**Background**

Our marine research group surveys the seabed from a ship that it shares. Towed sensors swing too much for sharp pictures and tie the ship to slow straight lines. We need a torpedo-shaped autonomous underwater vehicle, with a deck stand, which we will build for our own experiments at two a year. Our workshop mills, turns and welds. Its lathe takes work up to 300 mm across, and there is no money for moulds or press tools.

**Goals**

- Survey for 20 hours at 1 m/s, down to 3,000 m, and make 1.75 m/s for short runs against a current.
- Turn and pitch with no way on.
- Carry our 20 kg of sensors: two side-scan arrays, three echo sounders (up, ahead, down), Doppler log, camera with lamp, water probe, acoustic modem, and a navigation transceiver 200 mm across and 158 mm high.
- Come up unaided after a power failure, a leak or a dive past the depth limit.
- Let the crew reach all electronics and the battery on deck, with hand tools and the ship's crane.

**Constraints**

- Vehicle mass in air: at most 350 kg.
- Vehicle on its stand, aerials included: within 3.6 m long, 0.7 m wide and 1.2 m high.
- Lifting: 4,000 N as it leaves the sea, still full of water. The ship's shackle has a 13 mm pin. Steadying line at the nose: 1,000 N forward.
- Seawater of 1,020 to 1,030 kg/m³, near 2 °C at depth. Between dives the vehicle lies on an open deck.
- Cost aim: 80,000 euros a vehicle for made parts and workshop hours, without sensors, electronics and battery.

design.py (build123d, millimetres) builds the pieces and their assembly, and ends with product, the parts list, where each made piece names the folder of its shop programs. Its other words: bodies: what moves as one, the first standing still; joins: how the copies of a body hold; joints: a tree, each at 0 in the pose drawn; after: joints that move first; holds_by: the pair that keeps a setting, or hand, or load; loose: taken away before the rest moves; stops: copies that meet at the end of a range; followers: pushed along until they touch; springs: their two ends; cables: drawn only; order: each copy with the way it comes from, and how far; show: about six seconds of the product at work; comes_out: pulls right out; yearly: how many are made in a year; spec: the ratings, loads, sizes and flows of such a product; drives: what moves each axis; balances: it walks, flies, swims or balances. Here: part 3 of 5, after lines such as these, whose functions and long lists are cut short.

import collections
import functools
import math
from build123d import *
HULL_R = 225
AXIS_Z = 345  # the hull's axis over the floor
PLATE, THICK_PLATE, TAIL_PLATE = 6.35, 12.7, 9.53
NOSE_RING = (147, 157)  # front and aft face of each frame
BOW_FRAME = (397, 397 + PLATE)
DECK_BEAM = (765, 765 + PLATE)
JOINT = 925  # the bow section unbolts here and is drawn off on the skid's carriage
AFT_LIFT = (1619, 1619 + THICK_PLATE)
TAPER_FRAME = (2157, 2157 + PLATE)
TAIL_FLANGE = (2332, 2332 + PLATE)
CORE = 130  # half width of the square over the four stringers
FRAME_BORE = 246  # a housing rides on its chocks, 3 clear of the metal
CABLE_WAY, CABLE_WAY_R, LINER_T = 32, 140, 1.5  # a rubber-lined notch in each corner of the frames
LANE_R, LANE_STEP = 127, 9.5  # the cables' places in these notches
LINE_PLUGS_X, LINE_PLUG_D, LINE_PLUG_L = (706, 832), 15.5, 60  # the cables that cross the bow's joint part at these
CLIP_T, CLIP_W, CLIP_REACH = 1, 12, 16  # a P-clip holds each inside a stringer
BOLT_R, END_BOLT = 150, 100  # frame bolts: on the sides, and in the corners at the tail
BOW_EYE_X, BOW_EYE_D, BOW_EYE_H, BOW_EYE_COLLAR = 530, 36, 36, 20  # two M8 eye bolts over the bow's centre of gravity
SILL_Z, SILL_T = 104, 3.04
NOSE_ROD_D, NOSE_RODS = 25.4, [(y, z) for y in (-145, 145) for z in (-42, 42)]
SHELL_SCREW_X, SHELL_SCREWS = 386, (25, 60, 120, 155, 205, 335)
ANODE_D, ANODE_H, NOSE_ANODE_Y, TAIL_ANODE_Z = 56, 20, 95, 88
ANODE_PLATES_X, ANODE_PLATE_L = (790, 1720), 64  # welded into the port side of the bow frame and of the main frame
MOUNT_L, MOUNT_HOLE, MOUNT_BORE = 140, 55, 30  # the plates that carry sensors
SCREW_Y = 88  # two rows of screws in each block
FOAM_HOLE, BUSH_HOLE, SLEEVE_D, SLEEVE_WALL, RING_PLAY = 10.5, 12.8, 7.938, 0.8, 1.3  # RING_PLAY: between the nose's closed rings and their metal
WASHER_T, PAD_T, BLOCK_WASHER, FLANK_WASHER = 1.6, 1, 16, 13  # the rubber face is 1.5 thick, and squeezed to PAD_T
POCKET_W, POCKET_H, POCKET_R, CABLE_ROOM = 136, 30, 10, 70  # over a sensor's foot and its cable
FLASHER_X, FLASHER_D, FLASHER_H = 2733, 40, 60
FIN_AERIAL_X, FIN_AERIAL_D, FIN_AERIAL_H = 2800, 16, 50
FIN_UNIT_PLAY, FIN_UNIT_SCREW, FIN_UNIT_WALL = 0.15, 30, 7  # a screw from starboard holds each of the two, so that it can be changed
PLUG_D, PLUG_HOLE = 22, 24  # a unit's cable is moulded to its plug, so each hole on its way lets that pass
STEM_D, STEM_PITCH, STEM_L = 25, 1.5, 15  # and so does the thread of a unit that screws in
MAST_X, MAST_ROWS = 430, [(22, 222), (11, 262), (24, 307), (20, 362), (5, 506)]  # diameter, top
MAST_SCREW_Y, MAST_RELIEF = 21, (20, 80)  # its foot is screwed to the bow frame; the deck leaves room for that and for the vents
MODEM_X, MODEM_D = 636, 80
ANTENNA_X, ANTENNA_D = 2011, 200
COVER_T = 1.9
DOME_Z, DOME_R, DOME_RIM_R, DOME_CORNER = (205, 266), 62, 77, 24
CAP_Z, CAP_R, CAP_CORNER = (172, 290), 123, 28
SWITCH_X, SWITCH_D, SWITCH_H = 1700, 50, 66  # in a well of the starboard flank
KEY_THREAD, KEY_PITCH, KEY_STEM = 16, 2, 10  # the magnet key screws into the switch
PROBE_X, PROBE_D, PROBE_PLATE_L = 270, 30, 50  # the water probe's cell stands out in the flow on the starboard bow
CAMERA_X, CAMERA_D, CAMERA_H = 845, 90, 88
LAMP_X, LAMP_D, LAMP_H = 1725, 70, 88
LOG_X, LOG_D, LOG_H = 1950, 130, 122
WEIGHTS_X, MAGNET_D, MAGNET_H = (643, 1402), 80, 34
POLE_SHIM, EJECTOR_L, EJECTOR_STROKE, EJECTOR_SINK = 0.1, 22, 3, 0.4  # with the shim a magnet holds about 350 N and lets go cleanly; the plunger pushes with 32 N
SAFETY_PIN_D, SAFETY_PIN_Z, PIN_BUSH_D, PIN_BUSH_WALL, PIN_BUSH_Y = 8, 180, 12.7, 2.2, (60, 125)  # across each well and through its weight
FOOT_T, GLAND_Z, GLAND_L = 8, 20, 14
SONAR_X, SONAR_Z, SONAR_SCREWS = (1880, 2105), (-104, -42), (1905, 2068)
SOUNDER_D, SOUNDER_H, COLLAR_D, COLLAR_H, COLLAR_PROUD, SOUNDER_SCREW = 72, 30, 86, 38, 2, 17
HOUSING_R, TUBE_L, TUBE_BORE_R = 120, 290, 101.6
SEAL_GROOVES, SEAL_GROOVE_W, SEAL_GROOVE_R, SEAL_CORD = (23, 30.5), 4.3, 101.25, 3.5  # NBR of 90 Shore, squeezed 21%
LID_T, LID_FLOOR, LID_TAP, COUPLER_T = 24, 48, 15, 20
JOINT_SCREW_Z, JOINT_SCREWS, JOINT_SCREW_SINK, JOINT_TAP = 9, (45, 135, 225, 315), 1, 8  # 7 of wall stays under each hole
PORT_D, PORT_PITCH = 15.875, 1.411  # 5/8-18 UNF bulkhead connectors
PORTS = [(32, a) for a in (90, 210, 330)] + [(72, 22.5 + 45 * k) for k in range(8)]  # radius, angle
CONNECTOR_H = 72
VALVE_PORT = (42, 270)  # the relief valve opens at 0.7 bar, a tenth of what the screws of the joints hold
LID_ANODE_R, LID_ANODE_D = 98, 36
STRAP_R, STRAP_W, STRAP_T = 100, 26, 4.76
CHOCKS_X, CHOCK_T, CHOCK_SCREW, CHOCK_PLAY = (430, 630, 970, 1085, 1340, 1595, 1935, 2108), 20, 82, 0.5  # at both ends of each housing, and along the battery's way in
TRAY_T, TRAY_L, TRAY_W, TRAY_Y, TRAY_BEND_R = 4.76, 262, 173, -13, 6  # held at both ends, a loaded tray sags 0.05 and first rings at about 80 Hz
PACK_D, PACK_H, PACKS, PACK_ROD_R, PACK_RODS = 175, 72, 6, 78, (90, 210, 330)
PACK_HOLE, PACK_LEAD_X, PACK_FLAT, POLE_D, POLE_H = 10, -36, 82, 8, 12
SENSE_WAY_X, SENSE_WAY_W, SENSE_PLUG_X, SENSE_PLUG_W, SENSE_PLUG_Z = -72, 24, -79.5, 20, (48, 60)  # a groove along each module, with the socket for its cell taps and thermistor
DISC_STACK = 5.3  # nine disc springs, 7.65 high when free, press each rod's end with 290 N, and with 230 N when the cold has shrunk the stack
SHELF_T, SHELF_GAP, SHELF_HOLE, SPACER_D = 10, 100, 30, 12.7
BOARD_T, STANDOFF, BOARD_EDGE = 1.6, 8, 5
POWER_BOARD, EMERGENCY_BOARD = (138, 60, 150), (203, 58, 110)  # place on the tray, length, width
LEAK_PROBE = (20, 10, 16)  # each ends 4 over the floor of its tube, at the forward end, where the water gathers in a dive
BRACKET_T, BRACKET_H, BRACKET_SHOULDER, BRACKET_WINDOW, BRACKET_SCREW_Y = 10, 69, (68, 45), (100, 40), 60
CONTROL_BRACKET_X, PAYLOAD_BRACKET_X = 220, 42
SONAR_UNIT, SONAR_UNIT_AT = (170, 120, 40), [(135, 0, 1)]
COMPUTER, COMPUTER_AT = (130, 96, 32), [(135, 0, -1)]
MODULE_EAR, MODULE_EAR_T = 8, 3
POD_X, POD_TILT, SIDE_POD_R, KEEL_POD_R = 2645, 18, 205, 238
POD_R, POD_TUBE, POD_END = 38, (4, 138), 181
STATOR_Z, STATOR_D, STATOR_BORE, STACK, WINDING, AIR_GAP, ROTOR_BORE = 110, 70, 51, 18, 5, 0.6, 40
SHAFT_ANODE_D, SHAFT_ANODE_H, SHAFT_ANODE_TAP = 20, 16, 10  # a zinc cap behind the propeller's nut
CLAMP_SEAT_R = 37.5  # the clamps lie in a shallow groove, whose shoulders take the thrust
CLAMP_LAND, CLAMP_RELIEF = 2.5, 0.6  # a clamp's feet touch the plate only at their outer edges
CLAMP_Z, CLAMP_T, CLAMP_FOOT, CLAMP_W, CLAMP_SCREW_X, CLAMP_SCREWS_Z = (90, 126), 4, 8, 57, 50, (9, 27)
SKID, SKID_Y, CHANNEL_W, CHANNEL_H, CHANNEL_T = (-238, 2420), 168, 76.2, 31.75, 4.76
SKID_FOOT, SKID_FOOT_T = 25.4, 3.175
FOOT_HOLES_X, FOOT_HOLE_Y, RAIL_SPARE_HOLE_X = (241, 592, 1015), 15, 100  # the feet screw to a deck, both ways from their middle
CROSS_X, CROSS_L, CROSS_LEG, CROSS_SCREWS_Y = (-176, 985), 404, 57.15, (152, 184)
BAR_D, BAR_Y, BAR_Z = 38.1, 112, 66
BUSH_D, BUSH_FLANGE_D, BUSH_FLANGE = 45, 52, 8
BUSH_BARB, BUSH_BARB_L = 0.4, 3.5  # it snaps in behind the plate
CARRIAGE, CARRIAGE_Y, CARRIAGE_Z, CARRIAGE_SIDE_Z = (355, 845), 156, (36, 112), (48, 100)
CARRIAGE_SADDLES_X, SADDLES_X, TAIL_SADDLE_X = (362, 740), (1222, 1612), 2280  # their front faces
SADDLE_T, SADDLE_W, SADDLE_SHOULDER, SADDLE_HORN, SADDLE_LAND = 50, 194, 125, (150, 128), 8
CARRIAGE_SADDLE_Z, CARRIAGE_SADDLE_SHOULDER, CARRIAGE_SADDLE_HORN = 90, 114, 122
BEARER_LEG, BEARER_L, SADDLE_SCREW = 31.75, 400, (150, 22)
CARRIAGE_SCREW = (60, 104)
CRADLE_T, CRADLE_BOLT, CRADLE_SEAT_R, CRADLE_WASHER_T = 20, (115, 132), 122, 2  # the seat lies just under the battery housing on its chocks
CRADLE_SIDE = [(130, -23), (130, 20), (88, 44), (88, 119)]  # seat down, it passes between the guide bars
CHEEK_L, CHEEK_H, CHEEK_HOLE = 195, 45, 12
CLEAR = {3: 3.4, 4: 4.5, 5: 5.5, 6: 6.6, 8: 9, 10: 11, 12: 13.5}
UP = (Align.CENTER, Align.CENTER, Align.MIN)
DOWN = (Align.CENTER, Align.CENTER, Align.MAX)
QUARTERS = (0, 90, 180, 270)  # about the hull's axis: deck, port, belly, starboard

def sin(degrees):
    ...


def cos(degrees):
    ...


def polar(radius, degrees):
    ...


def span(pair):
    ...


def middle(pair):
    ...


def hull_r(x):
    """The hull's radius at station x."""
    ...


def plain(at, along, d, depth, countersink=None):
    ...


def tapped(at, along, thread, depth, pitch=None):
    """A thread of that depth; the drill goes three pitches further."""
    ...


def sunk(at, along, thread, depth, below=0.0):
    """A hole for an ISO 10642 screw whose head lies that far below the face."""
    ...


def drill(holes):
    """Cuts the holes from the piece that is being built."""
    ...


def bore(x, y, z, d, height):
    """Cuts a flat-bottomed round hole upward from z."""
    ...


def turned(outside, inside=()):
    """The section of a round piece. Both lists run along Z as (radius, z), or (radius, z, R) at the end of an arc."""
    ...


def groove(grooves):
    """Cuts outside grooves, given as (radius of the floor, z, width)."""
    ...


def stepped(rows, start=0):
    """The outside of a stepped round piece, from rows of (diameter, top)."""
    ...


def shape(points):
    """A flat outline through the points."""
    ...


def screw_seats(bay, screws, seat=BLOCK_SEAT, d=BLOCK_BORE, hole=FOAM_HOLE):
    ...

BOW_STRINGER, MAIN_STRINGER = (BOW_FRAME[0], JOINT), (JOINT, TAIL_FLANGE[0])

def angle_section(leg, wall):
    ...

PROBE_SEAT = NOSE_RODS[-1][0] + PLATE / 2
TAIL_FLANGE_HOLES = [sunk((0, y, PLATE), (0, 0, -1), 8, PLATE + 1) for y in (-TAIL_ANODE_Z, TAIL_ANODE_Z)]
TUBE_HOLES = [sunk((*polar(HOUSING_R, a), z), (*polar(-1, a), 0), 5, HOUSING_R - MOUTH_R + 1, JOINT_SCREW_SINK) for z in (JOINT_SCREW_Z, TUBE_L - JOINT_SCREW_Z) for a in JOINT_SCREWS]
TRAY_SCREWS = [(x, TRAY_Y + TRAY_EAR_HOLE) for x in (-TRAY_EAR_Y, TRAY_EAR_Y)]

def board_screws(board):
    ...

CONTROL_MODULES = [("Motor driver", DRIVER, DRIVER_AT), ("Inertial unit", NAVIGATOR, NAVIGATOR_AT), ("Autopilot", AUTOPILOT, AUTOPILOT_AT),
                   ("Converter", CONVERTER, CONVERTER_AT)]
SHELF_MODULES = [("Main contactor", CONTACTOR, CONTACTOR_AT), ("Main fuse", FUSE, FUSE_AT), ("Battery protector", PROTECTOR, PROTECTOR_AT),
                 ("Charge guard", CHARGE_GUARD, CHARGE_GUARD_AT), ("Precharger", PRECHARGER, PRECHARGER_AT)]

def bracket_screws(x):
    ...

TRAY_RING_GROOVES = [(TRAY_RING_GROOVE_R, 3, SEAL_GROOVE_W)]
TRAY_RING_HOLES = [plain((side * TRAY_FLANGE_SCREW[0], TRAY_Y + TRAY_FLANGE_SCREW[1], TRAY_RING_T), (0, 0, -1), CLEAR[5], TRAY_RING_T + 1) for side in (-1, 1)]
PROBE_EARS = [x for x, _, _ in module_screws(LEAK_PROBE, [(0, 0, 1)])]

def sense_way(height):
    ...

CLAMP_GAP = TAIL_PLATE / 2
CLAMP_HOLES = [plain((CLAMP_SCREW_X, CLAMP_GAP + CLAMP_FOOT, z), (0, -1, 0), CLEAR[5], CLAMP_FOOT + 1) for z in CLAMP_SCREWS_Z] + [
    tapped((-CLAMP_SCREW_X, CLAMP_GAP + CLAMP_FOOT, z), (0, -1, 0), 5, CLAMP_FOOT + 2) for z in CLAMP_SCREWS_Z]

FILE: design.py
def clamp_blank():
    """Two alike close on a pod from both sides of its plate. The screws stand between the lands and the bore,
    so they squeeze pod and plate alike, on plate that is 0.4 over or under its size."""
    feet = [(CLAMP_SEAT_R - 1, CLAMP_GAP + CLAMP_RELIEF), (CLAMP_W - CLAMP_LAND, CLAMP_GAP), (2 * CLAMP_W, CLAMP_GAP), (2 * CLAMP_W, -CLAMP_W)]
    with BuildPart(mode=Mode.PRIVATE) as clamp:
        with BuildSketch() as section:
            Circle(POD_R + CLAMP_T)
            Rectangle(2 * CLAMP_W, 2 * (CLAMP_GAP + CLAMP_FOOT))
            fillet([v for v in section.vertices() if v.Y > 1 and abs(v.X) < CLAMP_W - 1], 5)
            Circle(CLAMP_SEAT_R - 0.02, mode=Mode.SUBTRACT)
            add(shape(feet + [(-x, y) for x, y in feet[::-1]]), mode=Mode.SUBTRACT)
        extrude(amount=span(CLAMP_Z))
    return clamp.part


def make_pod_clamp():
    with BuildPart() as clamp:
        add(clamp_blank())
        drill(CLAMP_HOLES)
    return clamp.part


# ================================================================ skid: painted steel, aluminium bars, and ash
CROSS_SCREW_X = -CROSS_LEG / 2 - 3
SKID_RAIL_HOLES = [plain((x - SKID[0], y - SKID_Y, CHANNEL_H), (0, 0, -1), CLEAR[6], CHANNEL_T + 2)
                   for x in (CROSS_X[0] + CROSS_SCREW_X, CROSS_X[1] - CROSS_SCREW_X) for y in CROSS_SCREWS_Y] + [
    sunk((RAIL_SPARE_HOLE_X - SKID[0], 0, CHANNEL_H), (0, 0, -1), 6, CHANNEL_T + 2)]
SKID_FOOT_HOLES = [plain((way * x, FOOT_HOLE_Y, SKID_FOOT_T), (0, 0, -1), CLEAR[8], SKID_FOOT_T + 2) for x in FOOT_HOLES_X for way in (-1, 1)]


def make_skid_rail():
    with BuildPart() as rail:
        Box(span(SKID), CHANNEL_W, CHANNEL_H, align=(Align.MIN, Align.CENTER, Align.MIN))
        Box(span(SKID), CHANNEL_W - 2 * CHANNEL_T, CHANNEL_H - CHANNEL_T, align=(Align.MIN, Align.CENTER, Align.MIN), mode=Mode.SUBTRACT)
        drill(SKID_RAIL_HOLES)
    return rail.part


def make_skid_foot():
    half = span(SKID) / 2
    with BuildPart() as foot:
        extrude(Plane.YZ * angle_section(SKID_FOOT, SKID_FOOT_T), half, both=True)
        extrude(shape([(-half, 0), (half, 0), (half - SKID_FOOT, SKID_FOOT), (SKID_FOOT - half, SKID_FOOT)]), SKID_FOOT, mode=Mode.INTERSECT)
        drill(SKID_FOOT_HOLES)
    return foot.part


CROSS_HOLES = [plain((x, 0, BAR_Z - CHANNEL_H), (0, 1, 0), CLEAR[12], PLATE + 1) for x in (-BAR_Y, 0, BAR_Y)] + [
    sunk((side * x, -CROSS_SCREW_X, PLATE), (0, 0, -1), 6, PLATE + 1) for x in CROSS_SCREWS_Y for side in (-1, 1)]
CROSS_BEVEL = 35


def make_cross_angle():
    half, cut = CROSS_L / 2, CROSS_LEG * sin(CROSS_BEVEL) / cos(CROSS_BEVEL)
    with BuildPart() as angle:
        extrude(Plane.YZ * angle_section(CROSS_LEG, PLATE), half, both=True)
        extrude(Plane.XZ * shape([(-half, 0), (half, 0), (half - cut, CROSS_LEG), (cut - half, CROSS_LEG)]), CROSS_LEG, both=True, mode=Mode.INTERSECT)
        drill(CROSS_HOLES)
    return angle.part


BAR_HOLES = [tapped((0, 0, 0), (0, 0, 1), 12, 28), tapped((0, 0, span(CROSS_X)), (0, 0, -1), 12, 28)]


def make_guide_bar():
    with BuildPart() as bar:
        Cylinder(BAR_D / 2, span(CROSS_X), align=UP)
        drill(BAR_HOLES)
    return bar.part


BEARER_HOLES = [sunk((x, 0, SADDLE_SCREW[1]), (0, 1, 0), 4, SKID_FOOT_T + 1) | {"countersink": 8} for x in (-SADDLE_SCREW[0], SADDLE_SCREW[0])]


def make_saddle_bearer():
    with BuildPart() as bearer:
        extrude(Plane.YZ * angle_section(BEARER_LEG, SKID_FOOT_T), BEARER_L / 2, both=True)
        drill(BEARER_HOLES)
    return bearer.part


def side_plate(length, height, holes):
    with BuildPart() as plate:
        with BuildSketch() as outline:
            Rectangle(length, height, align=(Align.CENTER, Align.MIN))
            fillet(outline.vertices().group_by(Axis.Y)[-1], 6)
            with Locations(*((x, height / 2) for x in holes)):
                Circle(CHEEK_HOLE / 2, mode=Mode.SUBTRACT)
        extrude(amount=PLATE)
    return plate.part


def make_saddle_cheek():
    return side_plate(CHEEK_L, CHEEK_H, (25 - CHEEK_L / 2, CHEEK_L / 2 - 25))


def make_carriage_side():
    return side_plate(span(CARRIAGE), span(CARRIAGE_SIDE_Z), (-0.32 * span(CARRIAGE), 0.23 * span(CARRIAGE)))


LOCK_HOLES = [tapped((0, BAR_Z - CARRIAGE_SIDE_Z[0], PLATE), (0, 0, -1), 6, PLATE + 2)]  # for the wing screw that locks the carriage


def make_lock_side():
    with BuildPart() as side:
        add(make_carriage_side())
        drill(LOCK_HOLES)
    return side.part


CARRIAGE_HOLES = [sunk((x, CARRIAGE_SCREW[1], 0), (0, 0, 1), 4, PLATE + 1) | {"countersink": 8} for x in (-CARRIAGE_SCREW[0], CARRIAGE_SCREW[0])]


def make_carriage_end():
    with BuildPart() as end:
        with BuildSketch() as outline:
            with Locations((0, middle(CARRIAGE_Z))):
                Rectangle(2 * CARRIAGE_Y, span(CARRIAGE_Z))
            chamfer(outline.vertices().group_by(Axis.Y)[-1], CARRIAGE_Z[1] - CARRIAGE_SIDE_Z[1])
            with Locations((-BAR_Y, BAR_Z), (BAR_Y, BAR_Z)):
                Circle(BUSH_D / 2, mode=Mode.SUBTRACT)
        extrude(amount=PLATE)
        drill(CARRIAGE_HOLES)
    return end.part


BUSH_END, BUSH_GROOVES = PLATE + BUSH_BARB_L, [(BUSH_D / 2 - 0.02, 0, PLATE + 0.3)]
BUSH_OUTSIDE = [*stepped([(BUSH_FLANGE_D, 0), (BUSH_D + 2 * BUSH_BARB, PLATE + 1)], -BUSH_FLANGE), (BUSH_D / 2 - 0.3, BUSH_END)]
BUSH_INSIDE = [(BAR_D / 2 + 0.7, -BUSH_FLANGE), (BAR_D / 2 + 0.2, 0.5 - BUSH_FLANGE), (BAR_D / 2 + 0.2, BUSH_END)]


def make_carriage_bush():
    with BuildPart() as bush:
        revolve(turned(BUSH_OUTSIDE, BUSH_INSIDE), Axis.Z)
        groove(BUSH_GROOVES)
    return bush.part


def saddle_holes(screw):
    return [plain((x, screw[1], 0), (0, 0, 1), 2.8, 28) for x in (-screw[0], screw[0])]


SADDLE_Z = CHANNEL_H + SKID_FOOT_T
SADDLE_HOLES, CARRIAGE_SADDLE_HOLES = saddle_holes((SADDLE_SCREW[0], CHANNEL_H + SADDLE_SCREW[1])), saddle_holes(CARRIAGE_SCREW)


def saddle(radius, half_width, bottom, shoulder, horn, holes):
    """A saddle in XY, with Y measured from the floor; its seat takes a hull of that radius."""
    top = AXIS_Z - math.sqrt(radius ** 2 - horn ** 2)
    side = [(half_width, bottom), (half_width, shoulder), (horn + SADDLE_LAND, top)]
    with BuildPart() as block:
        with BuildSketch():
            add(shape(side + [(-x, y) for x, y in side[::-1]]))
            with Locations((0, AXIS_Z)):
                Circle(radius, mode=Mode.SUBTRACT)
        extrude(amount=SADDLE_T)
        drill(holes)
    return block.part


def make_saddle():
    return saddle(HULL_R, SADDLE_W, SADDLE_Z, SADDLE_SHOULDER, SADDLE_HORN[0], SADDLE_HOLES)


def make_tail_saddle():
    return saddle(round(hull_r(TAIL_SADDLE_X), 1), SADDLE_W, SADDLE_Z, SADDLE_SHOULDER, SADDLE_HORN[1], SADDLE_HOLES)


def cradle_holes(y, thickness):
    return [plain((side * CRADLE_BOLT[0], y, 0), (0, 0, 1), CLEAR[10], thickness + 1) for side in (-1, 1)]


def make_carriage_saddle():
    """It runs just clear of the hull; the bow settles on it once it is unbolted."""
    holes = CARRIAGE_SADDLE_HOLES + cradle_holes(CRADLE_BOLT[1], SADDLE_T)
    return saddle(HULL_R + 0.4, CARRIAGE_Y - 1, CARRIAGE_SADDLE_Z, CARRIAGE_SADDLE_SHOULDER, CARRIAGE_SADDLE_HORN, holes)


def make_battery_cradle():
    """Seat up, it carries the battery housing; seat down, it is stowed under the bow. Y runs from its bolts toward the seat."""
    rise = AXIS_Z - CRADLE_BOLT[1]
    with BuildPart() as cradle:
        with BuildSketch():
            add(shape(CRADLE_SIDE + [(-x, y) for x, y in CRADLE_SIDE[::-1]]))
            with Locations((0, rise)):
                Circle(CRADLE_SEAT_R, mode=Mode.SUBTRACT)
            with Locations((0, -rise)):  # room for the hull when it is stowed
                Circle(HULL_R + 3, mode=Mode.SUBTRACT)
        extrude(amount=CRADLE_T)
        drill(cradle_holes(0, CRADLE_T))
    return cradle.part


# ================================================================ standard parts
def hexagon(flats, z, height, mode=Mode.ADD):
    with BuildSketch(Plane.XY.offset(z), mode=Mode.PRIVATE) as outline:
        RegularPolygon(flats / 2, 6, major_radius=False)
    extrude(outline.sketch, height, mode=mode)


def shank(d, length):
    return [(0.4 * d, -length), (d / 2, 0.1 * d - length)]


KEY = {3: 2.5, 4: 3, 5: 4, 6: 5, 8: 6, 10: 8}
FLATS = {6: 10, 8: 13, 10: 16, 12: 18}
LOCK_NUT_H = {6: 7, 8: 9.2, 10: 11.4, 12: 14.4}


def make_socket_screw(d, length):
    head = {3: 5.5, 4: 7, 5: 8.5, 6: 10, 8: 13, 10: 16}[d]
    with BuildPart() as screw:
        revolve(turned([*shank(d, length), (d / 2, 0), (head / 2, 0), (head / 2, d)]), Axis.Z)
        hexagon(KEY[d], 0.45 * d, d, Mode.SUBTRACT)
    return screw.part


def make_bonded_washer(outer):
    """Its rubber face lies on z = 0, and is drawn squeezed; a sleeve reaches through that to the steel."""
    with BuildPart() as washer:
        add(make_ring(6.4, outer, PAD_T + WASHER_T))
        bore(0, 0, 0, SLEEVE_D + 0.5, PAD_T)
    return washer.part


def make_washer_screw(length, washer):
    """An M6 screw; the origin is under its captive, rubber-faced washer."""
    with BuildPart() as screw:
        add(make_bonded_washer(washer))
        with Locations((0, 0, PAD_T + WASHER_T)):
            add(make_socket_screw(6, length))
    return screw.part


def make_eye_bolt():
    with BuildPart() as bolt:
        revolve(turned([*shank(8, 13), (4, 0), (BOW_EYE_COLLAR / 2, 0), (BOW_EYE_COLLAR / 2, 6)]), Axis.Z)
        with Locations(Pos(0, 0, BOW_EYE_H - BOW_EYE_D / 2) * Rot(90, 0, 0)):
            Torus(BOW_EYE_D / 2 - 4, 3.9)
    return bolt.part


SAFETY_PIN_TIP, SAFETY_PIN_HEAD = 8, 24


def make_safety_pin():
    """The origin is under its shoulder. The sprung ball that catches behind the far bush is not drawn"""
    with BuildPart() as pin:
        revolve(turned([*shank(SAFETY_PIN_D, 2 * PIN_BUSH_Y[1] + SAFETY_PIN_TIP), (SAFETY_PIN_D / 2, 0), (6, 0), (6, SAFETY_PIN_HEAD)]), Axis.Z)
        with Locations(Pos(0, 0, SAFETY_PIN_HEAD + 8) * Rot(90, 0, 0)):  # the pull ring
            Torus(11.5, 1)
    return pin.part


def make_ejector_body():
    """A spring plunger's threaded body."""
    with BuildPart() as body:
        revolve(turned([*shank(10, EJECTOR_L), (5, -1), (4, 0)], [(0, -EJECTOR_L), (0, -17), (2.8, -17), (2.8, -1.5), (2.05, -1.5), (2.05, 0)]), Axis.Z)
        with Locations((0, 0, -EJECTOR_L)):
            Box(12, 1.6, 2, align=UP, mode=Mode.SUBTRACT)
    return body.part


EJECTOR_PRESSED = EJECTOR_STROKE - EJECTOR_SINK - POLE_SHIM


def make_ejector_pin():
    """As the weight presses it in; its collar stops under the body's lip."""
    tip, collar = EJECTOR_STROKE - EJECTOR_PRESSED, -1.5 - EJECTOR_PRESSED
    with BuildPart() as pin:
        revolve(turned([(2.7, collar - 2), (2.7, collar), (2, collar), (2, tip - 1), (1, tip, 1)]), Axis.Z)
    return pin.part


WING_SCREW_L = 40


def make_wing_screw():
    with BuildPart() as screw:
        revolve(turned([*shank(6, WING_SCREW_L), (3, 0), (6.5, 0), (5.5, 8)]), Axis.Z)
        for side in (-1, 1):
            with BuildSketch(Plane.XZ):
                with Locations((side * 11, 11.5)):
                    Circle(5.5)
                with Locations((side * 2.75, 4.4)):
                    Rectangle(2.75, 5.6)
                make_hull()
            extrude(amount=1.5, both=True)
    return screw.part


def make_sunk_screw(d, length):
    with BuildPart() as screw:
        revolve(turned([*shank(d, length), (d / 2, -0.62 * d), (1.12 * d, 0)]), Axis.Z)
        hexagon({3: 2, 5: 3, 6: 4, 8: 5}[d], -0.44 * d, d, Mode.SUBTRACT)
    return screw.part


def make_button_screw(d, length):
    head = {5: 9.5, 6: 10.5}[d]
    with BuildPart() as screw:
        revolve(turned([*shank(d, length), (d / 2, 0), (head / 2, 0), (head / 2, 0.08 * d), (0.37 * d, 0.55 * d, head / 2)]), Axis.Z)
        hexagon(d - 2, 0.22 * d, d, Mode.SUBTRACT)
    return screw.part


def make_wood_screw(d, length):
    with BuildPart() as screw:
        revolve(turned([(0.2, -length), (d / 2, 1.2 * d - length), (d / 2, -d / 2), (d, 0)]), Axis.Z)
    return screw.part


def make_hex_bolt(d, length):
    with BuildPart() as bolt:
        revolve(turned([*shank(d, length), (d / 2, 0)]), Axis.Z)
        hexagon(FLATS[d], 0, {8: 5.3, 10: 6.4, 12: 7.5}[d])
    return bolt.part


def make_cup_square_bolt(d, length):
    with BuildPart() as bolt:
        revolve(turned([*shank(d, length), (d / 2, 0), (1.25 * d, 0), (1.25 * d, 0.1 * d), (0, 0.56 * d, 1.9 * d)]), Axis.Z)
        Box(d, d, 0.625 * d, align=DOWN)
    return bolt.part


def make_nut(d):
    with BuildPart() as nut:
        hexagon(FLATS[d], 0, {6: 5.2, 8: 6.8, 10: 8.4, 12: 10.8}[d])
        bore(0, 0, 0, d, d)
    return nut.part

def make_lock_nut(d):
    height = LOCK_NUT_H[d]
    with BuildPart() as nut:
        add(make_nut(d))
        Cylinder(0.45 * FLATS[d], height, align=UP)
        bore(0, 0, 0, d, height)
    return nut.part


def make_ring(inner, outer, height):
    """A washer, or one ring of a ball bearing."""
    with BuildPart() as ring:
        Cylinder(outer / 2, height, align=UP)
        bore(0, 0, 0, inner, height)
    return ring.part


def make_pin(d, length):
    with BuildPart() as pin:
        Cylinder(d / 2, length, align=UP)
    return pin.part


def make_threaded_rod(d, length):
    with BuildPart() as rod:
        Cylinder(d / 2, length, align=DOWN)
    return rod.part


def make_o_ring(inner, cord):
    with BuildPart() as ring:
        Torus((inner + cord) / 2, cord / 2)
    return ring.part


def make_notch_liner(width):
    """A rubber strip as it lies in the notch on a frame's X axis."""
    with BuildPart() as liner:
        with BuildSketch():
            SlotCenterToCenter(2 * CABLE_WAY_R, CABLE_WAY)
            SlotCenterToCenter(2 * CABLE_WAY_R, CABLE_WAY - 2 * LINER_T, mode=Mode.SUBTRACT)
            with Locations((FRAME_BORE / 2, 0)):
                Rectangle(CABLE_WAY_R, 2 * CABLE_WAY, align=(Align.MIN, Align.CENTER), mode=Mode.INTERSECT)
        extrude(amount=width)
    return liner.part


def make_standoff():
    with BuildPart() as post:
        hexagon(5.5, 0, STANDOFF)
        Cylinder(1.5, 3, align=DOWN)
        bore(0, 0, STANDOFF - 6, 3, 6)
    return post.part


# ================================================================ bought units
def make_motor_stack():
    with BuildPart() as stack:
        add(make_ring(STATOR_BORE, STATOR_D, STACK))
        with PolarLocations(STATOR_BORE / 2, 18):  # slot mouths between the teeth
            Box(2.4, 1.2, STACK, align=UP, mode=Mode.SUBTRACT)
    return stack.part


def make_motor_windings():
    inner, outer = STATOR_BORE / 2 + 1.3, STATOR_D / 2 - 2
    with BuildPart() as windings:
        for z, way in ((0, -1), (STACK, 1)):
            ends = [(0, z), (0, z + way * 0.7 * WINDING), (0.3 * WINDING, z + way * WINDING)][::way]
            revolve(turned([(outer - cut, at) for cut, at in ends], [(inner + cut, at) for cut, at in ends]), Axis.Z)
    return windings.part


def make_motor_leads():
    """The first 15 mm of the three phase leads, and the board with the Hall sensors."""
    top, ring = STACK + WINDING, (STATOR_D + STATOR_BORE) / 4 - 0.35
    with BuildPart() as leads:
        with Locations((0, 0, top)):
            add(make_ring(STATOR_BORE + 0.8, 2 * ring + 4, 1.2))
        split(bisect_by=Plane.YZ)
        with Locations((0, 0, top)):
            with PolarLocations(ring, 3, 170, 60):
                Cylinder(0.9, 15, align=UP)
            with Locations(*((ring, 1.4 * k) for k in range(-2, 3))):
                Box(1.2, 1.2, 2.5, align=UP)
        with Locations((0, 0, STACK + 0.2)):
            with PolarLocations(STATOR_BORE / 2 + 0.65, 3, -12, 36):
                Box(1, 2.8, WINDING + 0.6, align=UP)
    return leads.part


def make_motor_rotor():
    outer = STATOR_BORE / 2 - AIR_GAP
    with BuildPart() as rotor:
        with Locations((0, 0, -2)):
            add(make_ring(ROTOR_BORE, 2 * outer, STACK + 4))
            with PolarLocations(outer, 20):  # between the magnets
                Box(5.4, 0.5, STACK + 4, align=UP, mode=Mode.SUBTRACT)
    return rotor.part


def make_shaft_seal():
    with BuildPart() as seal:
        section = [(10.65, 0), (11, 0.7), (11, 6.3), (10.65, 7), (9.6, 7), (9.6, 2), (8.1, 2), (8.1, 6.6), (7.6, 6.6), (5.98, 5), (7.4, 2), (7.5, 0)]
        revolve(Plane.XZ * shape(section), Axis.Z)
    return seal.part


def make_pod_gland():
    with BuildPart() as gland:
        revolve(turned(stepped([(12, 0), (13, 20)], -4), stepped([(7.2, 20)], -4)), Axis.Z)
        hexagon(16, 0, 7)
        bore(0, 0, 0, 7.2, 7)
    return gland.part


def make_connector():
    """A wet-mateable bulkhead socket with its keyed, moulded plug and locking sleeve."""
    with BuildPart() as connector:
        revolve(turned([*stepped([(PORT_D, 0), (16, 14), (PLUG_D, 42), (15, 56)], -15), (5.5, CONNECTOR_H)]), Axis.Z)
        hexagon(19, 0, 9)
    return connector.part


def make_coaxial_connector():
    with BuildPart() as connector:
        revolve(turned([*stepped([(PORT_D, 0), (16, 14), (20, 46), (13, 58)], -15), (4.5, CONNECTOR_H)]), Axis.Z)
        hexagon(19, 0, 9)
    return connector.part


def make_deck_socket():
    """With the blanking plug that it wears at sea."""
    with BuildPart() as connector:
        revolve(turned(stepped([(STEM_D, 0), (16, 14), (PLUG_D, 42), (15, 56)], -STEM_L)), Axis.Z)
        hexagon(30, 0, 9)
    return connector.part


def make_line_plug():
    """A mated pair of moulded plugs; the origin is at its middle."""
    end, r = LINE_PLUG_L / 2, LINE_PLUG_D / 2
    with BuildPart() as plug:
        revolve(turned([(5, -end), (r, 12 - end), (r, end - 12), (5, end)]), Axis.Z)
    return plug.part


CLIP_R = LINE_PLUG_D / 2 + CLIP_T


def make_plug_clip():
    with BuildPart() as clip:
        with BuildSketch():
            Circle(CLIP_R)
            with Locations((0, CLIP_R)):
                Rectangle(CLIP_REACH + 7, 2 * CLIP_T, align=Align.MAX)
            Circle(LINE_PLUG_D / 2, mode=Mode.SUBTRACT)
        extrude(amount=CLIP_W / 2, both=True)
        drill([plain((-CLIP_REACH, CLIP_R, 0), (0, -1, 0), CLEAR[6], 2 * CLIP_T)])
    return clip.part


def make_relief_valve():
    """Gas leaves through the stem and the holes under the cap. The sprung poppet between them is not drawn"""
    with BuildPart() as valve:
        revolve(turned(stepped([(PORT_D, 0), (18, 24)], -15)), Axis.Z)
        hexagon(19, 0, 9)
        bore(0, 0, -15, 8, 35)
        with Locations((0, 0, 15)):
            Cylinder(3, 20, rotation=(0, 90, 0), mode=Mode.SUBTRACT)
    return valve.part


def make_depth_gauge():
    with BuildPart() as gauge:
        revolve(turned(stepped([(7, -10), (10, 0), (15, 32)], -15)), Axis.Z)
        hexagon(16, 0, 8)
        bore(0, 0, 29, 6, 3)
    return gauge.part


def make_shaft_anode():
    with BuildPart() as anode:
        revolve(turned([(SHAFT_ANODE_D / 2, 0), (SHAFT_ANODE_D / 2, SHAFT_ANODE_H - 8), (SHAFT_ANODE_D / 2 - 8, SHAFT_ANODE_H, 8)]), Axis.Z)
        bore(0, 0, 0, 8, SHAFT_ANODE_TAP)
    return anode.part


def make_water_probe():
    with BuildPart() as probe:
        revolve(turned(stepped([(STEM_D, 0), (PROBE_D, 80), (12, 120)], -STEM_L)), Axis.Z)
        hexagon(27, 80, 15)  # a spanner takes it outside the skin
    return probe.part


def make_vacuum_plug():
    with BuildPart() as plug:
        revolve(turned(stepped([(10, 0), (14, 3)], -8)), Axis.Z)
        hexagon(5, -2, 5, Mode.SUBTRACT)
    return plug.part


def side_gland(d, way):
    with Locations(Plane((way * (d / 2 - 2), 0, GLAND_Z), z_dir=(way, 0, 0))):
        Cylinder(6, GLAND_L + 2, align=UP)


def wet_unit(d, height, gland=0, window=0):
    """A round deep-water unit on a foot with two ears. Its cable leaves along X (gland is 1 or -1), or down through the foot."""
    with BuildPart() as unit:
        revolve(turned([(d / 2, 0), (d / 2, height - 2), (d / 2 - 2, height)]), Axis.Z)
        with BuildSketch():
            SlotCenterToCenter(2 * MOUNT_HOLE, 20, rotation=90)
            with GridLocations(0, 2 * MOUNT_HOLE, 1, 2):
                Circle(CLEAR[5] / 2, mode=Mode.SUBTRACT)
        extrude(amount=FOOT_T)
        if gland:
            side_gland(d, gland)
        else:
            Cylinder(8, GLAND_L, align=DOWN)
        if window:
            bore(0, 0, height - 3, window, 3)
    return unit.part


def make_magnet_switch():
    with BuildPart() as switch:
        add(wet_unit(SWITCH_D, SWITCH_H))
        bore(0, 0, SWITCH_H - KEY_STEM - 1, KEY_THREAD, KEY_STEM + 1)
    return switch.part


def make_switch_key():
    """The magnet is potted in its stem; it is screwed home by hand on a rubber ring under its flange."""
    with BuildPart() as key:
        revolve(turned([*shank(KEY_THREAD, KEY_STEM), (KEY_THREAD / 2, 0), (16, 0), (16, 4)]), Axis.Z)
        with BuildSketch(Plane.XZ):
            with Locations((0, 14)):
                RectangleRounded(28, 24, 2)
            with Locations((0, 19)):  # for a lanyard
                Circle(2.5, mode=Mode.SUBTRACT)
        extrude(amount=3, both=True)
    return key.part


def make_release_magnet():
    with BuildPart() as magnet:
        add(wet_unit(MAGNET_D, MAGNET_H, gland=1))
        bore(0, 0, 0, 10, MAGNET_H)
        with Locations((0, 0, MAGNET_H)):  # the non-magnetic shim on its outer pole keeps a gap at both poles
            add(make_ring(63, MAGNET_D - 4, POLE_SHIM))
    return magnet.part


MODEM_H, ANTENNA_H = DOME_Z[1] - COVER_T - CORE, CAP_Z[1] - COVER_T - CORE


def make_modem():
    with BuildPart() as modem:
        add(wet_unit(MODEM_D - 6, MODEM_H, -1))
        bore(0, 0, MODEM_H - 14, 6, 14)
    return modem.part


def make_antenna():
    with BuildPart() as antenna:
        revolve(turned([(ANTENNA_D / 2, 0), (ANTENNA_D / 2, 70), (45, ANTENNA_H - 20), (45, ANTENNA_H)]), Axis.Z)
        side_gland(ANTENNA_D, -1)
        for x in (-MOUNT_HOLE, MOUNT_HOLE):
            for y in (-MOUNT_HOLE, MOUNT_HOLE):
                bore(x, y, 0, CLEAR[5], FOOT_T)
                bore(x, y, FOOT_T, 12, ANTENNA_H)
        bore(0, 0, ANTENNA_H - 14, 6, 14)
    return antenna.part


def make_doppler_log():
    with BuildPart() as log:
        with BuildSketch():
            RectangleRounded(LOG_D - 2, LOG_D - 2, 12)
            with GridLocations(2 * MOUNT_HOLE, 2 * MOUNT_HOLE, 2, 2):
                Circle(CLEAR[5] / 2, mode=Mode.SUBTRACT)
        extrude(amount=FOOT_T)
        revolve(turned([(LOG_D / 2 - 2, 0), (LOG_D / 2 - 2, LOG_H - 22), (12, LOG_H)]), Axis.Z)
        for a in QUARTERS:  # four beams
            with Locations(Rot(0, 0, a + 45) * Pos(38, 0, LOG_H - 11.5) * Rot(0, 23, 0)):
                Cylinder(21, 5)
        side_gland(LOG_D - 4, 1)
    return log.part


SONAR_FACE = [(z, math.sqrt((hull_r(SONAR_X[0]) - 3) ** 2 - z ** 2)) for z in SONAR_Z]
SONAR_SEAT, SONAR_CABLE = 167, (SONAR_X[0] + 14, -53)


def sonar_array(side):
    """A side-scan array on its wedge, built as it would lie on the deck; its face looks 19 degrees down."""
    with BuildPart() as array:
        with BuildSketch(Plane.XY.offset(CORE)):
            with Locations((span(SONAR_X) / 2, side * middle(SONAR_Z))):
                RectangleRounded(span(SONAR_X), span(SONAR_Z), POCKET_R - 1)
        extrude(amount=HULL_R - CORE)
        (y0, z0), (y1, z1) = SONAR_FACE
        fall = (hull_r(SONAR_X[1]) - hull_r(SONAR_X[0])) / span(SONAR_X)
        split(bisect_by=Plane((0, side * y0, z0), z_dir=(-fall, side * (z0 - z1) / (y1 - y0), 1)), keep=Keep.BOTTOM)
        screw_seats(SONAR_X, [(x, -side * SCREW_Y) for x in SONAR_SCREWS], SONAR_SEAT, 11, CLEAR[6])
    return array.part


def make_sounder():
    with BuildPart() as sounder:
        revolve(turned([(SOUNDER_D / 2 - 1, 0), *stepped([(SOUNDER_D, SOUNDER_H), (14, COLLAR_H + 8)], 1)]), Axis.Z)
        for x in (-SOUNDER_SCREW, SOUNDER_SCREW):
            bore(x, 0, SOUNDER_H - 10, 4, 10)
    return sounder.part


MAST_FOOT = MAST_X - BOW_FRAME[1]


def make_mast():
    """A potted aerial on a foot with two ears, whose gland looks through the bow frame; the origin is where the foot bears."""
    with BuildPart() as mast:
        Box(MAST_FOOT + 14, 28, 28, align=(Align.MIN, Align.CENTER, Align.CENTER))
        with BuildSketch(Plane.YZ):
            SlotCenterToCenter(2 * MAST_SCREW_Y, 14)
            with GridLocations(2 * MAST_SCREW_Y, 0, 2, 1):
                Circle(CLEAR[5] / 2, mode=Mode.SUBTRACT)
        extrude(amount=FOOT_T)
        with Locations(Plane.YZ):
            Cylinder(8, 22, align=DOWN)
        with Locations((MAST_FOOT, 0, 0)):
            add(round_unit([(d, top - BOLT_R) for d, top in MAST_ROWS]))
    return mast.part


def round_unit(rows, start=0):
    with BuildPart(mode=Mode.PRIVATE) as unit:
        revolve(turned(stepped(rows, start)), Axis.Z)
    return unit.part


def fin_unit_thread(d):
    return tapped((0, d / 2, -FIN_UNIT_SCREW), (0, -1, 0), 4, 10.5)


def make_flasher():
    with BuildPart() as flasher:
        add(round_unit([(FLASHER_D, 0), (FLASHER_D + 18, 4), (FLASHER_D, 7)], -FLASHER_H))
        drill([fin_unit_thread(FLASHER_D)])
    return flasher.part


def make_fin_aerial():
    with BuildPart() as aerial:
        add(round_unit([(FIN_AERIAL_D, 0), (26, 4), (13, 42), (20, 112), (6, 282)], -FIN_AERIAL_H))
        drill([fin_unit_thread(FIN_AERIAL_D)])
    return aerial.part


def make_module(length, width, height):
    """A cased electronic module, with a screw hole in an ear at each end."""
    with BuildPart() as module:
        Box(length + 2 * MODULE_EAR, min(width, 24), MODULE_EAR_T, align=UP)
        Box(length, width, height, align=UP)
        for way in (-1, 1):
            bore(way * (length + MODULE_EAR) / 2, 0, 0, CLEAR[3], MODULE_EAR_T)
    return module.part


PACK_THREADS = [tapped((0, -PACK_FLAT, PACK_H / 2 + z), (0, 1, 0), 3, 5) for z in PROBE_EARS]


def make_battery_pack():
    """A cased module whose pin pole plugs into the sprung socket pole of the next; the tie rods and the return lead pass through it."""
    with BuildPart() as pack:
        revolve(turned(stepped([(PACK_D, PACK_H), (POLE_D, PACK_H + POLE_H)])), Axis.Z)
        bore(0, 0, 0, POLE_D, POLE_H + 1)
        split(bisect_by=Plane.XZ.offset(PACK_FLAT), keep=Keep.BOTTOM)
        drill(PACK_THREADS)
        sense_way(PACK_H)
        with Locations((SENSE_WAY_X, 0, SENSE_PLUG_Z[0])):  # the keyed, latching socket with its plug
            Box(SENSE_WAY_X - SENSE_PLUG_X, SENSE_PLUG_W, span(SENSE_PLUG_Z), align=(Align.MAX, Align.CENTER, Align.MIN))
        for at in [(PACK_LEAD_X, 0), *(polar(PACK_ROD_R, a) for a in PACK_RODS)]:
            bore(*at, 0, PACK_HOLE, PACK_H)
    return pack.part


# ================================================================ where each copy stands, in the order of assembly
# Screws and studs that stay in tapped holes are set with threadlocker, but for those of the anodes
# The anodes' seats are left bare, and so are the faces where pod, clamps and tail plate meet, and the propeller's bore
# For service, deck and flank blocks come off singly on the skid. With three stern blocks off, the tail is unplugged and comes away whole on four nuts,
# and the control housing comes out behind it.
# The bow is unbolted, parted at its five line plugs and drawn 520 off on the carriage, which lays the joint open.
# The battery needs 800: for that, the bow is craned off the carriage by its two eye bolts. The payload housing comes out behind the nose.
# The battery cradles are then turned seat up on their bolts. The carriage is locked 100 aft of its place until the housing lies on both, and goes with it from there.
# The nose cap is drawn off over the eye and set aside on its three cables, whose plugs are then reached through the nose ring's windows.
PLACES, JOINS, MOVING = collections.defaultdict(list), [], {}
AFT, FORE, ABOVE = (1, 0, 0), (-1, 0, 0), (0, 0, 1)
PLUS_Y, MINUS_Y, MINUS_Z = (0, 1, 0), (0, -1, 0), (0, 0, -1)
FLIP = Rot(180, 0, 0)


def point(place, at=(0, 0, 0)):
    return [round(v, 4) for v in (place * Pos(at)).position]


def heading(place, way):
    return [round(v, 6) for v in (place * Pos(way)).position - place.position]


class Job:
    """Steps of assembly. Each copy gets its place and its name as it is put in."""

    def __init__(self, name=""):
        self.name, self.steps, self.copies = name, [], []

    def note(self, piece, place):
        PLACES[piece].append(place)
        self.copies.append(f"{piece}-{len(PLACES[piece])}")
        return self.copies[-1]

    def put(self, piece, places, way=ABOVE, travel=30, path=()):
        """way and path are in the copy's own frame; copies that come the same way share a step."""
        steps, names = {}, []
        for place in places if isinstance(places, list) else [places]:
            names.append(self.note(piece, place))
            motion = {"path": [heading(place, move) for move in path]} if path else {"from": heading(place, way), "travel": travel}
            steps.setdefault(str(motion), {"put": [], **motion})["put"].append(names[-1])
        self.steps += steps.values()
        return names if isinstance(places, list) else names[0]

    def unit(self, pieces, place, way=ABOVE, travel=30):
        """The parts of one bought unit go in together."""
        names = [self.note(piece, place) for piece in pieces]
        self.steps.append({"put": names, "from": heading(place, way), "travel": travel})
        return names

    def fit(self, group, way, travel):
        self.steps += [{"group": group.name, "steps": group.steps}, {"put": ["@" + group.name], "from": way, "travel": travel}]
        self.copies += group.copies


def join(kind, these, those):
    JOINS.extend([a, b, kind] for a in ([these] if isinstance(these, str) else these) for b in ([those] if isinstance(those, str) else those))


def facing(at, way):
    """The place of a screw or nut that bears at this point, with its head that way."""
    return Plane(at, z_dir=way).location


def heads(place, holes, sunk_by=0.0):
    """The places of screws whose heads are at the mouths of these holes."""
    return [place * facing(Vector(hole["at"]) + Vector(hole["along"]) * sunk_by, -Vector(hole["along"])) for hole in holes]


def on_hull(x, turn=0):
    return Pos(x, 0, AXIS_Z) * Rot(turn, 0, 0)


def across(x, turn=0):
    """For a piece whose Z runs aft along the hull's axis."""
    return on_hull(x, turn) * Plane.YZ.location


def ray(x, radius, angle):
    """A point at a station, given about the hull's axis; the angle runs from starboard over the deck."""
    return x, *polar(radius, angle)


def lane(x, corner, row, side):
    return x, *(a + b for a, b in zip(polar(LANE_R + row * LANE_STEP, corner), polar(side * LANE_STEP, corner + 90)))


# ---------------------------------------------------------------- skid
def build_carriage():
    job, front = Job("carriage"), [x - PLATE for x in CARRIAGE_SADDLES_X]
    places = [Pos(x, 0, 0) * Plane.YZ.location for x in front]
    sides = [Pos(middle(CARRIAGE), y, CARRIAGE_SIDE_Z[0]) * Rot(90, 0, 0) for y in (-CARRIAGE_Y, CARRIAGE_Y + PLATE)]
    port = job.put("Carriage side", sides[0])
    ends = job.put("Carriage end", places, AFT)
    join("weld", [port, job.put("Lock side", sides[1], MINUS_Z)], ends)
    for end, place in zip(ends, places):
        join("snap", end, job.put("Carriage bush", [place * Pos(y, BAR_Z) for y in (-BAR_Y, BAR_Y)], MINUS_Z))
        job.put("Carriage saddle", place * Pos(0, 0, PLATE), PLUS_Y, 80)
        job.put("Wood screw", heads(place, CARRIAGE_HOLES), travel=40)
        fronts = [place * facing((side * CRADLE_BOLT[0], CRADLE_BOLT[1], PLATE), MINUS_Z) for side in (-1, 1)]
        backs = [front_seat * FLIP * Pos(0, 0, SADDLE_T + CRADLE_T) for front_seat in fronts]
        job.put("Washer M10", fronts)
        job.put("Bolt M10x90", [front_seat * Pos(0, 0, CRADLE_WASHER_T) for front_seat in fronts], travel=100)
        job.put("Battery cradle", place * Pos(0, CRADLE_BOLT[1], PLATE + SADDLE_T) * Rot(0, 0, 180), travel=60)  # stowed, seat down
        job.put("Washer M10", backs)
        job.put("Lock nut M10", [back * Pos(0, 0, CRADLE_WASHER_T) for back in backs])
    return job


def build_skid(job):
    rails, seats = job.put("Skid rail", [Pos(SKID[0], y, 0) for y in (-SKID_Y, SKID_Y)]), []
    for rail, turn in zip(rails, (180, 0)):
        join("weld", rail, job.put("Skid foot", Pos(middle(SKID), 0, 0) * Rot(0, 0, turn) * Pos(0, SKID_Y + CHANNEL_W / 2, 0), PLUS_Y))
    for x, piece in [*((x, "Saddle") for x in SADDLES_X), (TAIL_SADDLE_X, "Tail saddle")]:
        place = Pos(x - SKID_FOOT_T, 0, CHANNEL_H) * Rot(0, 0, -90)
        bearer = job.put("Saddle bearer", place)
        cheeks = job.put("Saddle cheek", [Pos(x + SADDLE_T / 2, y, CHANNEL_H) * Rot(90, 0, 0) for y in (-BEARER_L / 2, BEARER_L / 2 + PLATE)], PLUS_Y, 60)
        join("weld", bearer, rails + cheeks)
        for rail, cheek in zip(rails, cheeks):
            join("weld", rail, cheek)
        seats.append((piece, x, place))
    for piece, x, place in seats:
        job.put(piece, Pos(x, 0, 0) * Plane.YZ.location, PLUS_Y, 80)
        job.put("Wood screw", heads(place, BEARER_HOLES), travel=40)
    crosses = [Pos(x, 0, CHANNEL_H) * Rot(0, 0, turn) for x, turn in zip(CROSS_X, (90, -90))]
    for cross in crosses[::-1]:
        job.put("Cross angle", cross)
        screws = heads(cross, CROSS_HOLES[3:])
        job.put("Sunk screw M6x20", screws)
        job.put("Lock nut M6", [screw * FLIP * Pos(0, 0, PLATE + CHANNEL_T) for screw in screws], travel=12)
        if cross is crosses[1]:
            job.put("Guide bar", [Pos(CROSS_X[0], y, BAR_Z) * Rot(0, 90, 0) for y in (-BAR_Y, BAR_Y)], FORE, 60)
        job.put("Bolt M12x30", [cross * facing((y, PLATE, BAR_Z - CHANNEL_H), PLUS_Y) for y in (-BAR_Y, BAR_Y)], travel=35)
        if cross is crosses[1]:
            carriage = build_carriage()
            job.fit(carriage, FORE, CARRIAGE[1] - CROSS_X[0])
    MOVING["wing screw"] = [job.put("Wing screw", facing((middle(CARRIAGE), BAR_Y + BAR_D / 2 + WING_SCREW_L, BAR_Z), PLUS_Y), travel=WING_SCREW_L)]
    job.put("Bolt M12x30", crosses[0] * facing((0, 0, BAR_Z - CHANNEL_H), MINUS_Y), travel=35)
    job.put("Lock nut M12", crosses[0] * facing((0, PLATE, BAR_Z - CHANNEL_H), PLUS_Y))
    MOVING["carriage"] = carriage.copies


# ---------------------------------------------------------------- frame
BOW_MOUNTS = [(MODEM_X, 0), (WEIGHTS_X[0], 180), (CAMERA_X, 180)]
MAIN_MOUNTS = [(ANTENNA_X, 0), (WEIGHTS_X[1], 180), (LAMP_X, 180), (LOG_X, 180)]
SHELL_TURNS = [angle - 90 for angle in SHELL_SCREWS]


def weld_cage(job, stringer, run, frames, mounts):
    """Four stringers pass through the slots of the frames; the sensors' plates lie between them."""
    rings = [job.put(frames[0][0], across(frames[0][1]))]
    bars = job.put(stringer, [on_hull(run[0], turn) * Pos(0, -CORE, -CORE) for turn in QUARTERS], AFT)
    rings += [job.put(piece, across(x), ABOVE, run[1] - x + 10) for piece, x in frames[1:]]
    join("weld", rings, bars)
    for x, turn in mounts:
        join("weld", job.put("Mount plate", on_hull(x, turn) * Pos(0, 0, CORE - PLATE)), bars[2:] if turn == 0 else bars[:2])
    return rings, bars


def line_notches(job, rings):
    for ring in rings:
        piece, copy = ring.rsplit("-", 1)
        places = [PLACES[piece][int(copy) - 1] * Rot(0, 0, turn + 45) for turn in QUARTERS]
        join("glue", ring, job.put("Wide notch liner" if piece == "Lifting frame" else "Notch liner", places, travel=20))


def weld_bow():
    job = Job("bow frame")
    rings, bars = weld_cage(job, "Bow stringer", BOW_STRINGER, [("Bow frame", BOW_FRAME[0]), ("Ring frame", JOINT - PLATE)], BOW_MOUNTS)
    sills = [job.put("Deck sill", on_hull(x) * Rot(0, 0, turn) * Pos(0, CORE, SILL_Z), PLUS_Y, 80) for x, turn in ((BOW_FRAME[1], 0), (JOINT - PLATE, 180))]
    for sill, bar in zip(sills, bars[2:]):
        join("weld", sill, [bar, *rings])
    join("weld", job.put("Deck beam", across(DECK_BEAM[0]), PLUS_Y), sills + bars[2:])
    rods = job.put("Nose rod", [across(NOSE_RING[1]) * Pos(at) for at in NOSE_RODS], MINUS_Z)
    join("weld", rings[0], rods + job.put("Shell lug", [on_hull(BOW_FRAME[0], turn) * Pos(0, 0, CORE - PLATE) for turn in SHELL_TURNS], FORE))
    join("weld", job.put("Probe plate", on_hull(PROBE_X, 270) * Pos(0, 0, PROBE_SEAT - PLATE)), rods[2:])
    weld_anode_plate(job, ANODE_PLATES_X[0], bars)
    line_notches(job, rings)
    return job


def weld_anode_plate(job, x, bars):
    join("weld", job.put("Anode plate", on_hull(x, 90) * Pos(0, 0, CORE - PLATE)), [bars[0], bars[3]])


def fit_anodes(job, screws, plate):
    job.put("Sunk screw M8x40", screws, travel=45)
    job.put("Anode", [screw * FLIP * Pos(0, 0, plate) for screw in screws], travel=40)
    job.put("Lock nut M8", [screw * FLIP * Pos(0, 0, plate + ANODE_H) for screw in screws])


def weld_tail():
    job = Job("tail")
    flange = job.put("Tail flange", across(TAIL_FLANGE[0]))
    plate = job.put("Stabiliser", on_hull(TAIL_FLANGE[1]) * Pos(0, 0, -TAIL_PLATE / 2), AFT)
    upright = [job.put(piece, on_hull(TAIL_FLANGE[1], turn) * Pos(0, 0, -TAIL_PLATE / 2), PLUS_Y) for piece, turn in (("Keel plate", -90), ("Fin spar", 90))]
    join("weld", plate, [flange, *upright])
    fit_anodes(job, heads(across(TAIL_FLANGE[0]), TAIL_FLANGE_HOLES), PLATE)
    return job


def fit_chocks(job, x):
    for turn in QUARTERS:
        place = across(x - CHOCK_T / 2, turn)
        job.put("Housing chock", place, path=[(-60, -60, 0), (0, 0, 1)])
        job.put("Sunk screw M5x20", place * facing((CHOCK_SCREW, CORE - 0.2, CHOCK_T / 2), PLUS_Y))


# ---------------------------------------------------------------- pressure housings
PAYLOAD_LID, BATTERY_LID_AT, CONTROL_LID = across(BOW_FRAME[0]), across(AFT_LIFT[1]) * Rot(0, 180, 0), across(TAPER_FRAME[1]) * Rot(0, 180, 0)
TRAY_PLACE = Plane((0, TRAY_Y, LID_FLOOR), x_dir=(0, 0, 1), z_dir=(0, 1, 0)).location
MAST_PORT, PROBE_PORT = PORTS[4], PORTS[8]


def fit_o_rings(job, place, shoulder, way):
    for z in SEAL_GROOVES:
        job.put("Housing O-ring", place * Pos(0, 0, shoulder + way * (z + SEAL_GROOVE_W / 2)), (0, 0, way), 25)


def start_housing(name, piece, lid_at, ports, centre="Vacuum plug", coaxial=None):
    job, anode = Job(name), lid_at * Pos(0, -LID_ANODE_R) * FLIP
    job.put(piece, lid_at)
    fit_o_rings(job, lid_at, LID_T, 1)
    job.put(centre, lid_at * FLIP)
    job.put("Relief valve", lid_at * Pos(polar(*VALVE_PORT)) * FLIP, travel=50)
    job.put("Bulkhead connector", [lid_at * Pos(polar(*port)) * FLIP for port in ports if port != coaxial], travel=90)
    if coaxial:
        job.put("Coaxial connector", lid_at * Pos(polar(*coaxial)) * FLIP, travel=90)
    job.put("Housing anode", anode, travel=80)
    job.put("Screw M8x30", anode * Pos(0, 0, ANODE_H), travel=90)
    return job


def fit_modules(job, plate, thickness, screw, modules):
    for piece, size, places in modules:
        spots = [plate * Pos(x, y, thickness) if side > 0 else plate * Pos(x, y, 0) * FLIP for x, y, side in places]
        job.put(piece, spots, travel=60)
        job.put(screw, [spot * Pos(way * (size[0] + MODULE_EAR) / 2, 0, MODULE_EAR_T) for spot in spots for way in (-1, 1)])


def fit_leak_probe(job, place, screw):
    fit_modules(job, place, 0, screw, [("Leak probe", LEAK_PROBE, [(0, 0, 1)])])


def fit_tray(job, piece, lid_at, modules, bracket_x):
    tray_at = lid_at * TRAY_PLACE
    job.put(piece, tray_at, AFT)
    job.put("Screw M6x16", [lid_at * Pos(*at, LID_FLOOR + TRAY_T) for at in TRAY_SCREWS])
    fit_modules(job, tray_at, TRAY_T, "Screw M3x6", modules)
    job.put("Probe bracket", lid_at * Pos(0, TRAY_Y, LID_FLOOR + bracket_x - BRACKET_T / 2) * Rot(0, 0, 180), PLUS_Y, 50)
    job.put("Screw M3x10", heads(tray_at, bracket_screws(bracket_x)))
    fit_leak_probe(job, lid_at * Pos(0, TRAY_Y - BRACKET_H, LID_FLOOR + bracket_x) * Rot(90, 0, 0), "Screw M3x10")
    ring_at, (_, groove_z, groove_w) = lid_at * Pos(0, 0, LID_FLOOR + TRAY_L), TRAY_RING_GROOVES[0]
    job.put("Tray ring", ring_at)
    job.put("Screw M5x16", heads(ring_at, TRAY_RING_HOLES))
    job.put("Tray O-ring", ring_at * Pos(0, 0, groove_z + groove_w / 2), travel=15)


def close_housing(job, lid_at, tubes, probes=()):
    """Each tube slides over what it holds, and four screws keep each of its ends on its plug. A leak probe can't pass the coupler."""
    for k in range(tubes):
        if probes:
            fit_leak_probe(job, probes[k], "Screw M3x6")
        tube, last = lid_at * Pos(0, 0, LID_T + k * (TUBE_L + COUPLER_T)), k == tubes - 1
        screws, end, plug = heads(tube, TUBE_HOLES, JOINT_SCREW_SINK), tube * Pos(0, 0, TUBE_L), Job(f"{job.name} {'dome' if last else 'coupler'}")
        job.put("Housing tube", tube, travel=(tubes - k) * TUBE_L + 20)
        job.put("Sunk screw M5x20", screws[:4])
        plug.put("Housing dome" if last else "Tube coupler", end)
        fit_o_rings(plug, end, 0, -1)
        if not last:
            fit_o_rings(plug, end, COUPLER_T, 1)
        job.fit(plug, heading(end, ABOVE), 60 if last else TUBE_L + 60)
        job.put("Sunk screw M5x20", screws[4:])
    return job


def build_payload():
    job = start_housing("payload housing", "Electronics lid", PAYLOAD_LID, PORTS, coaxial=MAST_PORT)
    fit_tray(job, "Payload tray", PAYLOAD_LID, [("Sonar unit", SONAR_UNIT, SONAR_UNIT_AT), ("Survey computer", COMPUTER, COMPUTER_AT)], PAYLOAD_BRACKET_X)
    return close_housing(job, PAYLOAD_LID, 1)


def build_control():
    job, tray_at = start_housing("control housing", "Electronics lid", CONTROL_LID, PORTS, "Depth gauge"), CONTROL_LID * TRAY_PLACE
    fit_tray(job, "Control tray", CONTROL_LID, CONTROL_MODULES, CONTROL_BRACKET_X)
    for piece, board in (("Power board", POWER_BOARD), ("Emergency board", EMERGENCY_BOARD)):
        posts = [tray_at * Pos(x, y, TRAY_T) for x, y, _ in board_screws(board)]
        job.put("Standoff", posts)
        job.put(piece, tray_at * Pos(board[0], 0, TRAY_T + STANDOFF))
        job.put("Screw M3x6", [post * Pos(0, 0, STANDOFF + BOARD_T) for post in posts])
    return close_housing(job, CONTROL_LID, 1)


SHELF_Z = LID_FLOOR + SHELF_GAP
PACKS_Z, PACK_ROD_L = (SHELF_Z + SHELF_T, SHELF_Z + SHELF_T + PACKS * PACK_H), 582
PACK_PROBES_Z = (PACKS_Z[0] + PACK_H / 2, PACKS_Z[1] - PACK_H / 2)  # one in the bilge of each tube


def build_battery():
    job, shelf, lid_at = start_housing("battery housing", "Battery lid", BATTERY_LID_AT, PORTS[:3]), Job("switch shelf"), BATTERY_LID_AT
    rods, top = [lid_at * Pos(polar(PACK_ROD_R, a)) for a in PACK_RODS], PACKS_Z[1]
    job.put("Battery rod", [rod * Pos(0, 0, LID_FLOOR - 12) * FLIP for rod in rods], MINUS_Z)
    job.put("Battery spacer", [rod * Pos(0, 0, LID_FLOOR) for rod in rods], travel=PACK_ROD_L)
    shelf.put("Battery shelf", lid_at * Pos(0, 0, SHELF_Z))
    fit_modules(shelf, lid_at * Pos(0, 0, SHELF_Z), SHELF_T, "Screw M3x10", SHELF_MODULES)
    job.fit(shelf, heading(lid_at, ABOVE), PACK_ROD_L)
    for k in range(PACKS):
        job.put("Battery pack", lid_at * Pos(0, 0, PACKS_Z[0] + k * PACK_H), travel=(PACKS - k) * PACK_H + 30)
    job.put("Battery shelf", lid_at * Pos(0, 0, top))
    for piece, z in (("Large washer", 0), ("Disc springs", WASHER_T), ("Lock nut M6", WASHER_T + DISC_STACK)):
        job.put(piece, [rod * Pos(0, 0, top + SHELF_T + z) for rod in rods])
    return close_housing(job, lid_at, 2, [lid_at * Plane((0, -PACK_FLAT, z), ABOVE, MINUS_Y).location for z in PACK_PROBES_Z])


def fit_housing(job, housing, lid_at, frame_t, way, travel):
    """It slides through the frames on to its chocks; two straps tie its lid to a frame."""
    job.fit(housing, way, travel)
    straps = [lid_at * Rot(0, 0, a) * Pos(STRAP_R, 0, -STRAP_T) for a in (0, 180)]
    job.put("Housing strap", straps, path=[(0, 0, -10), (160, 0, 0)])
    job.put("Screw M8x16", [strap * FLIP for strap in straps], path=[(0, 0, 18), (160, 0, 0)])
    job.put("Bolt M10x30", [strap * Pos(BOLT_R - STRAP_R, 0, 0) * FLIP for strap in straps], path=[(0, 0, 35), (100, 0, 0)])
    job.put("Lock nut M10", [strap * Pos(BOLT_R - STRAP_R, 0, STRAP_T + frame_t) for strap in straps], path=[(0, 0, 24), (100, 0, 0)])


# ---------------------------------------------------------------- thrusters
# Turn about the hull's axis, distance from it, propeller, and how far its first blade stands from outboard
THRUSTERS = {"lower": (180, KEEL_POD_R, "Right propeller", 20), "port": (90, SIDE_POD_R, "Left propeller", 30), "starboard": (270, SIDE_POD_R, "Right propeller", 90)}
POD_PLACES = {name: on_hull(POD_X, turn) * Plane((0, 0, r), (sin(POD_TILT), 0, cos(POD_TILT)), (cos(POD_TILT), 0, -sin(POD_TILT))).location
              for name, (turn, r, _, _) in THRUSTERS.items()}
MOTORS = {}
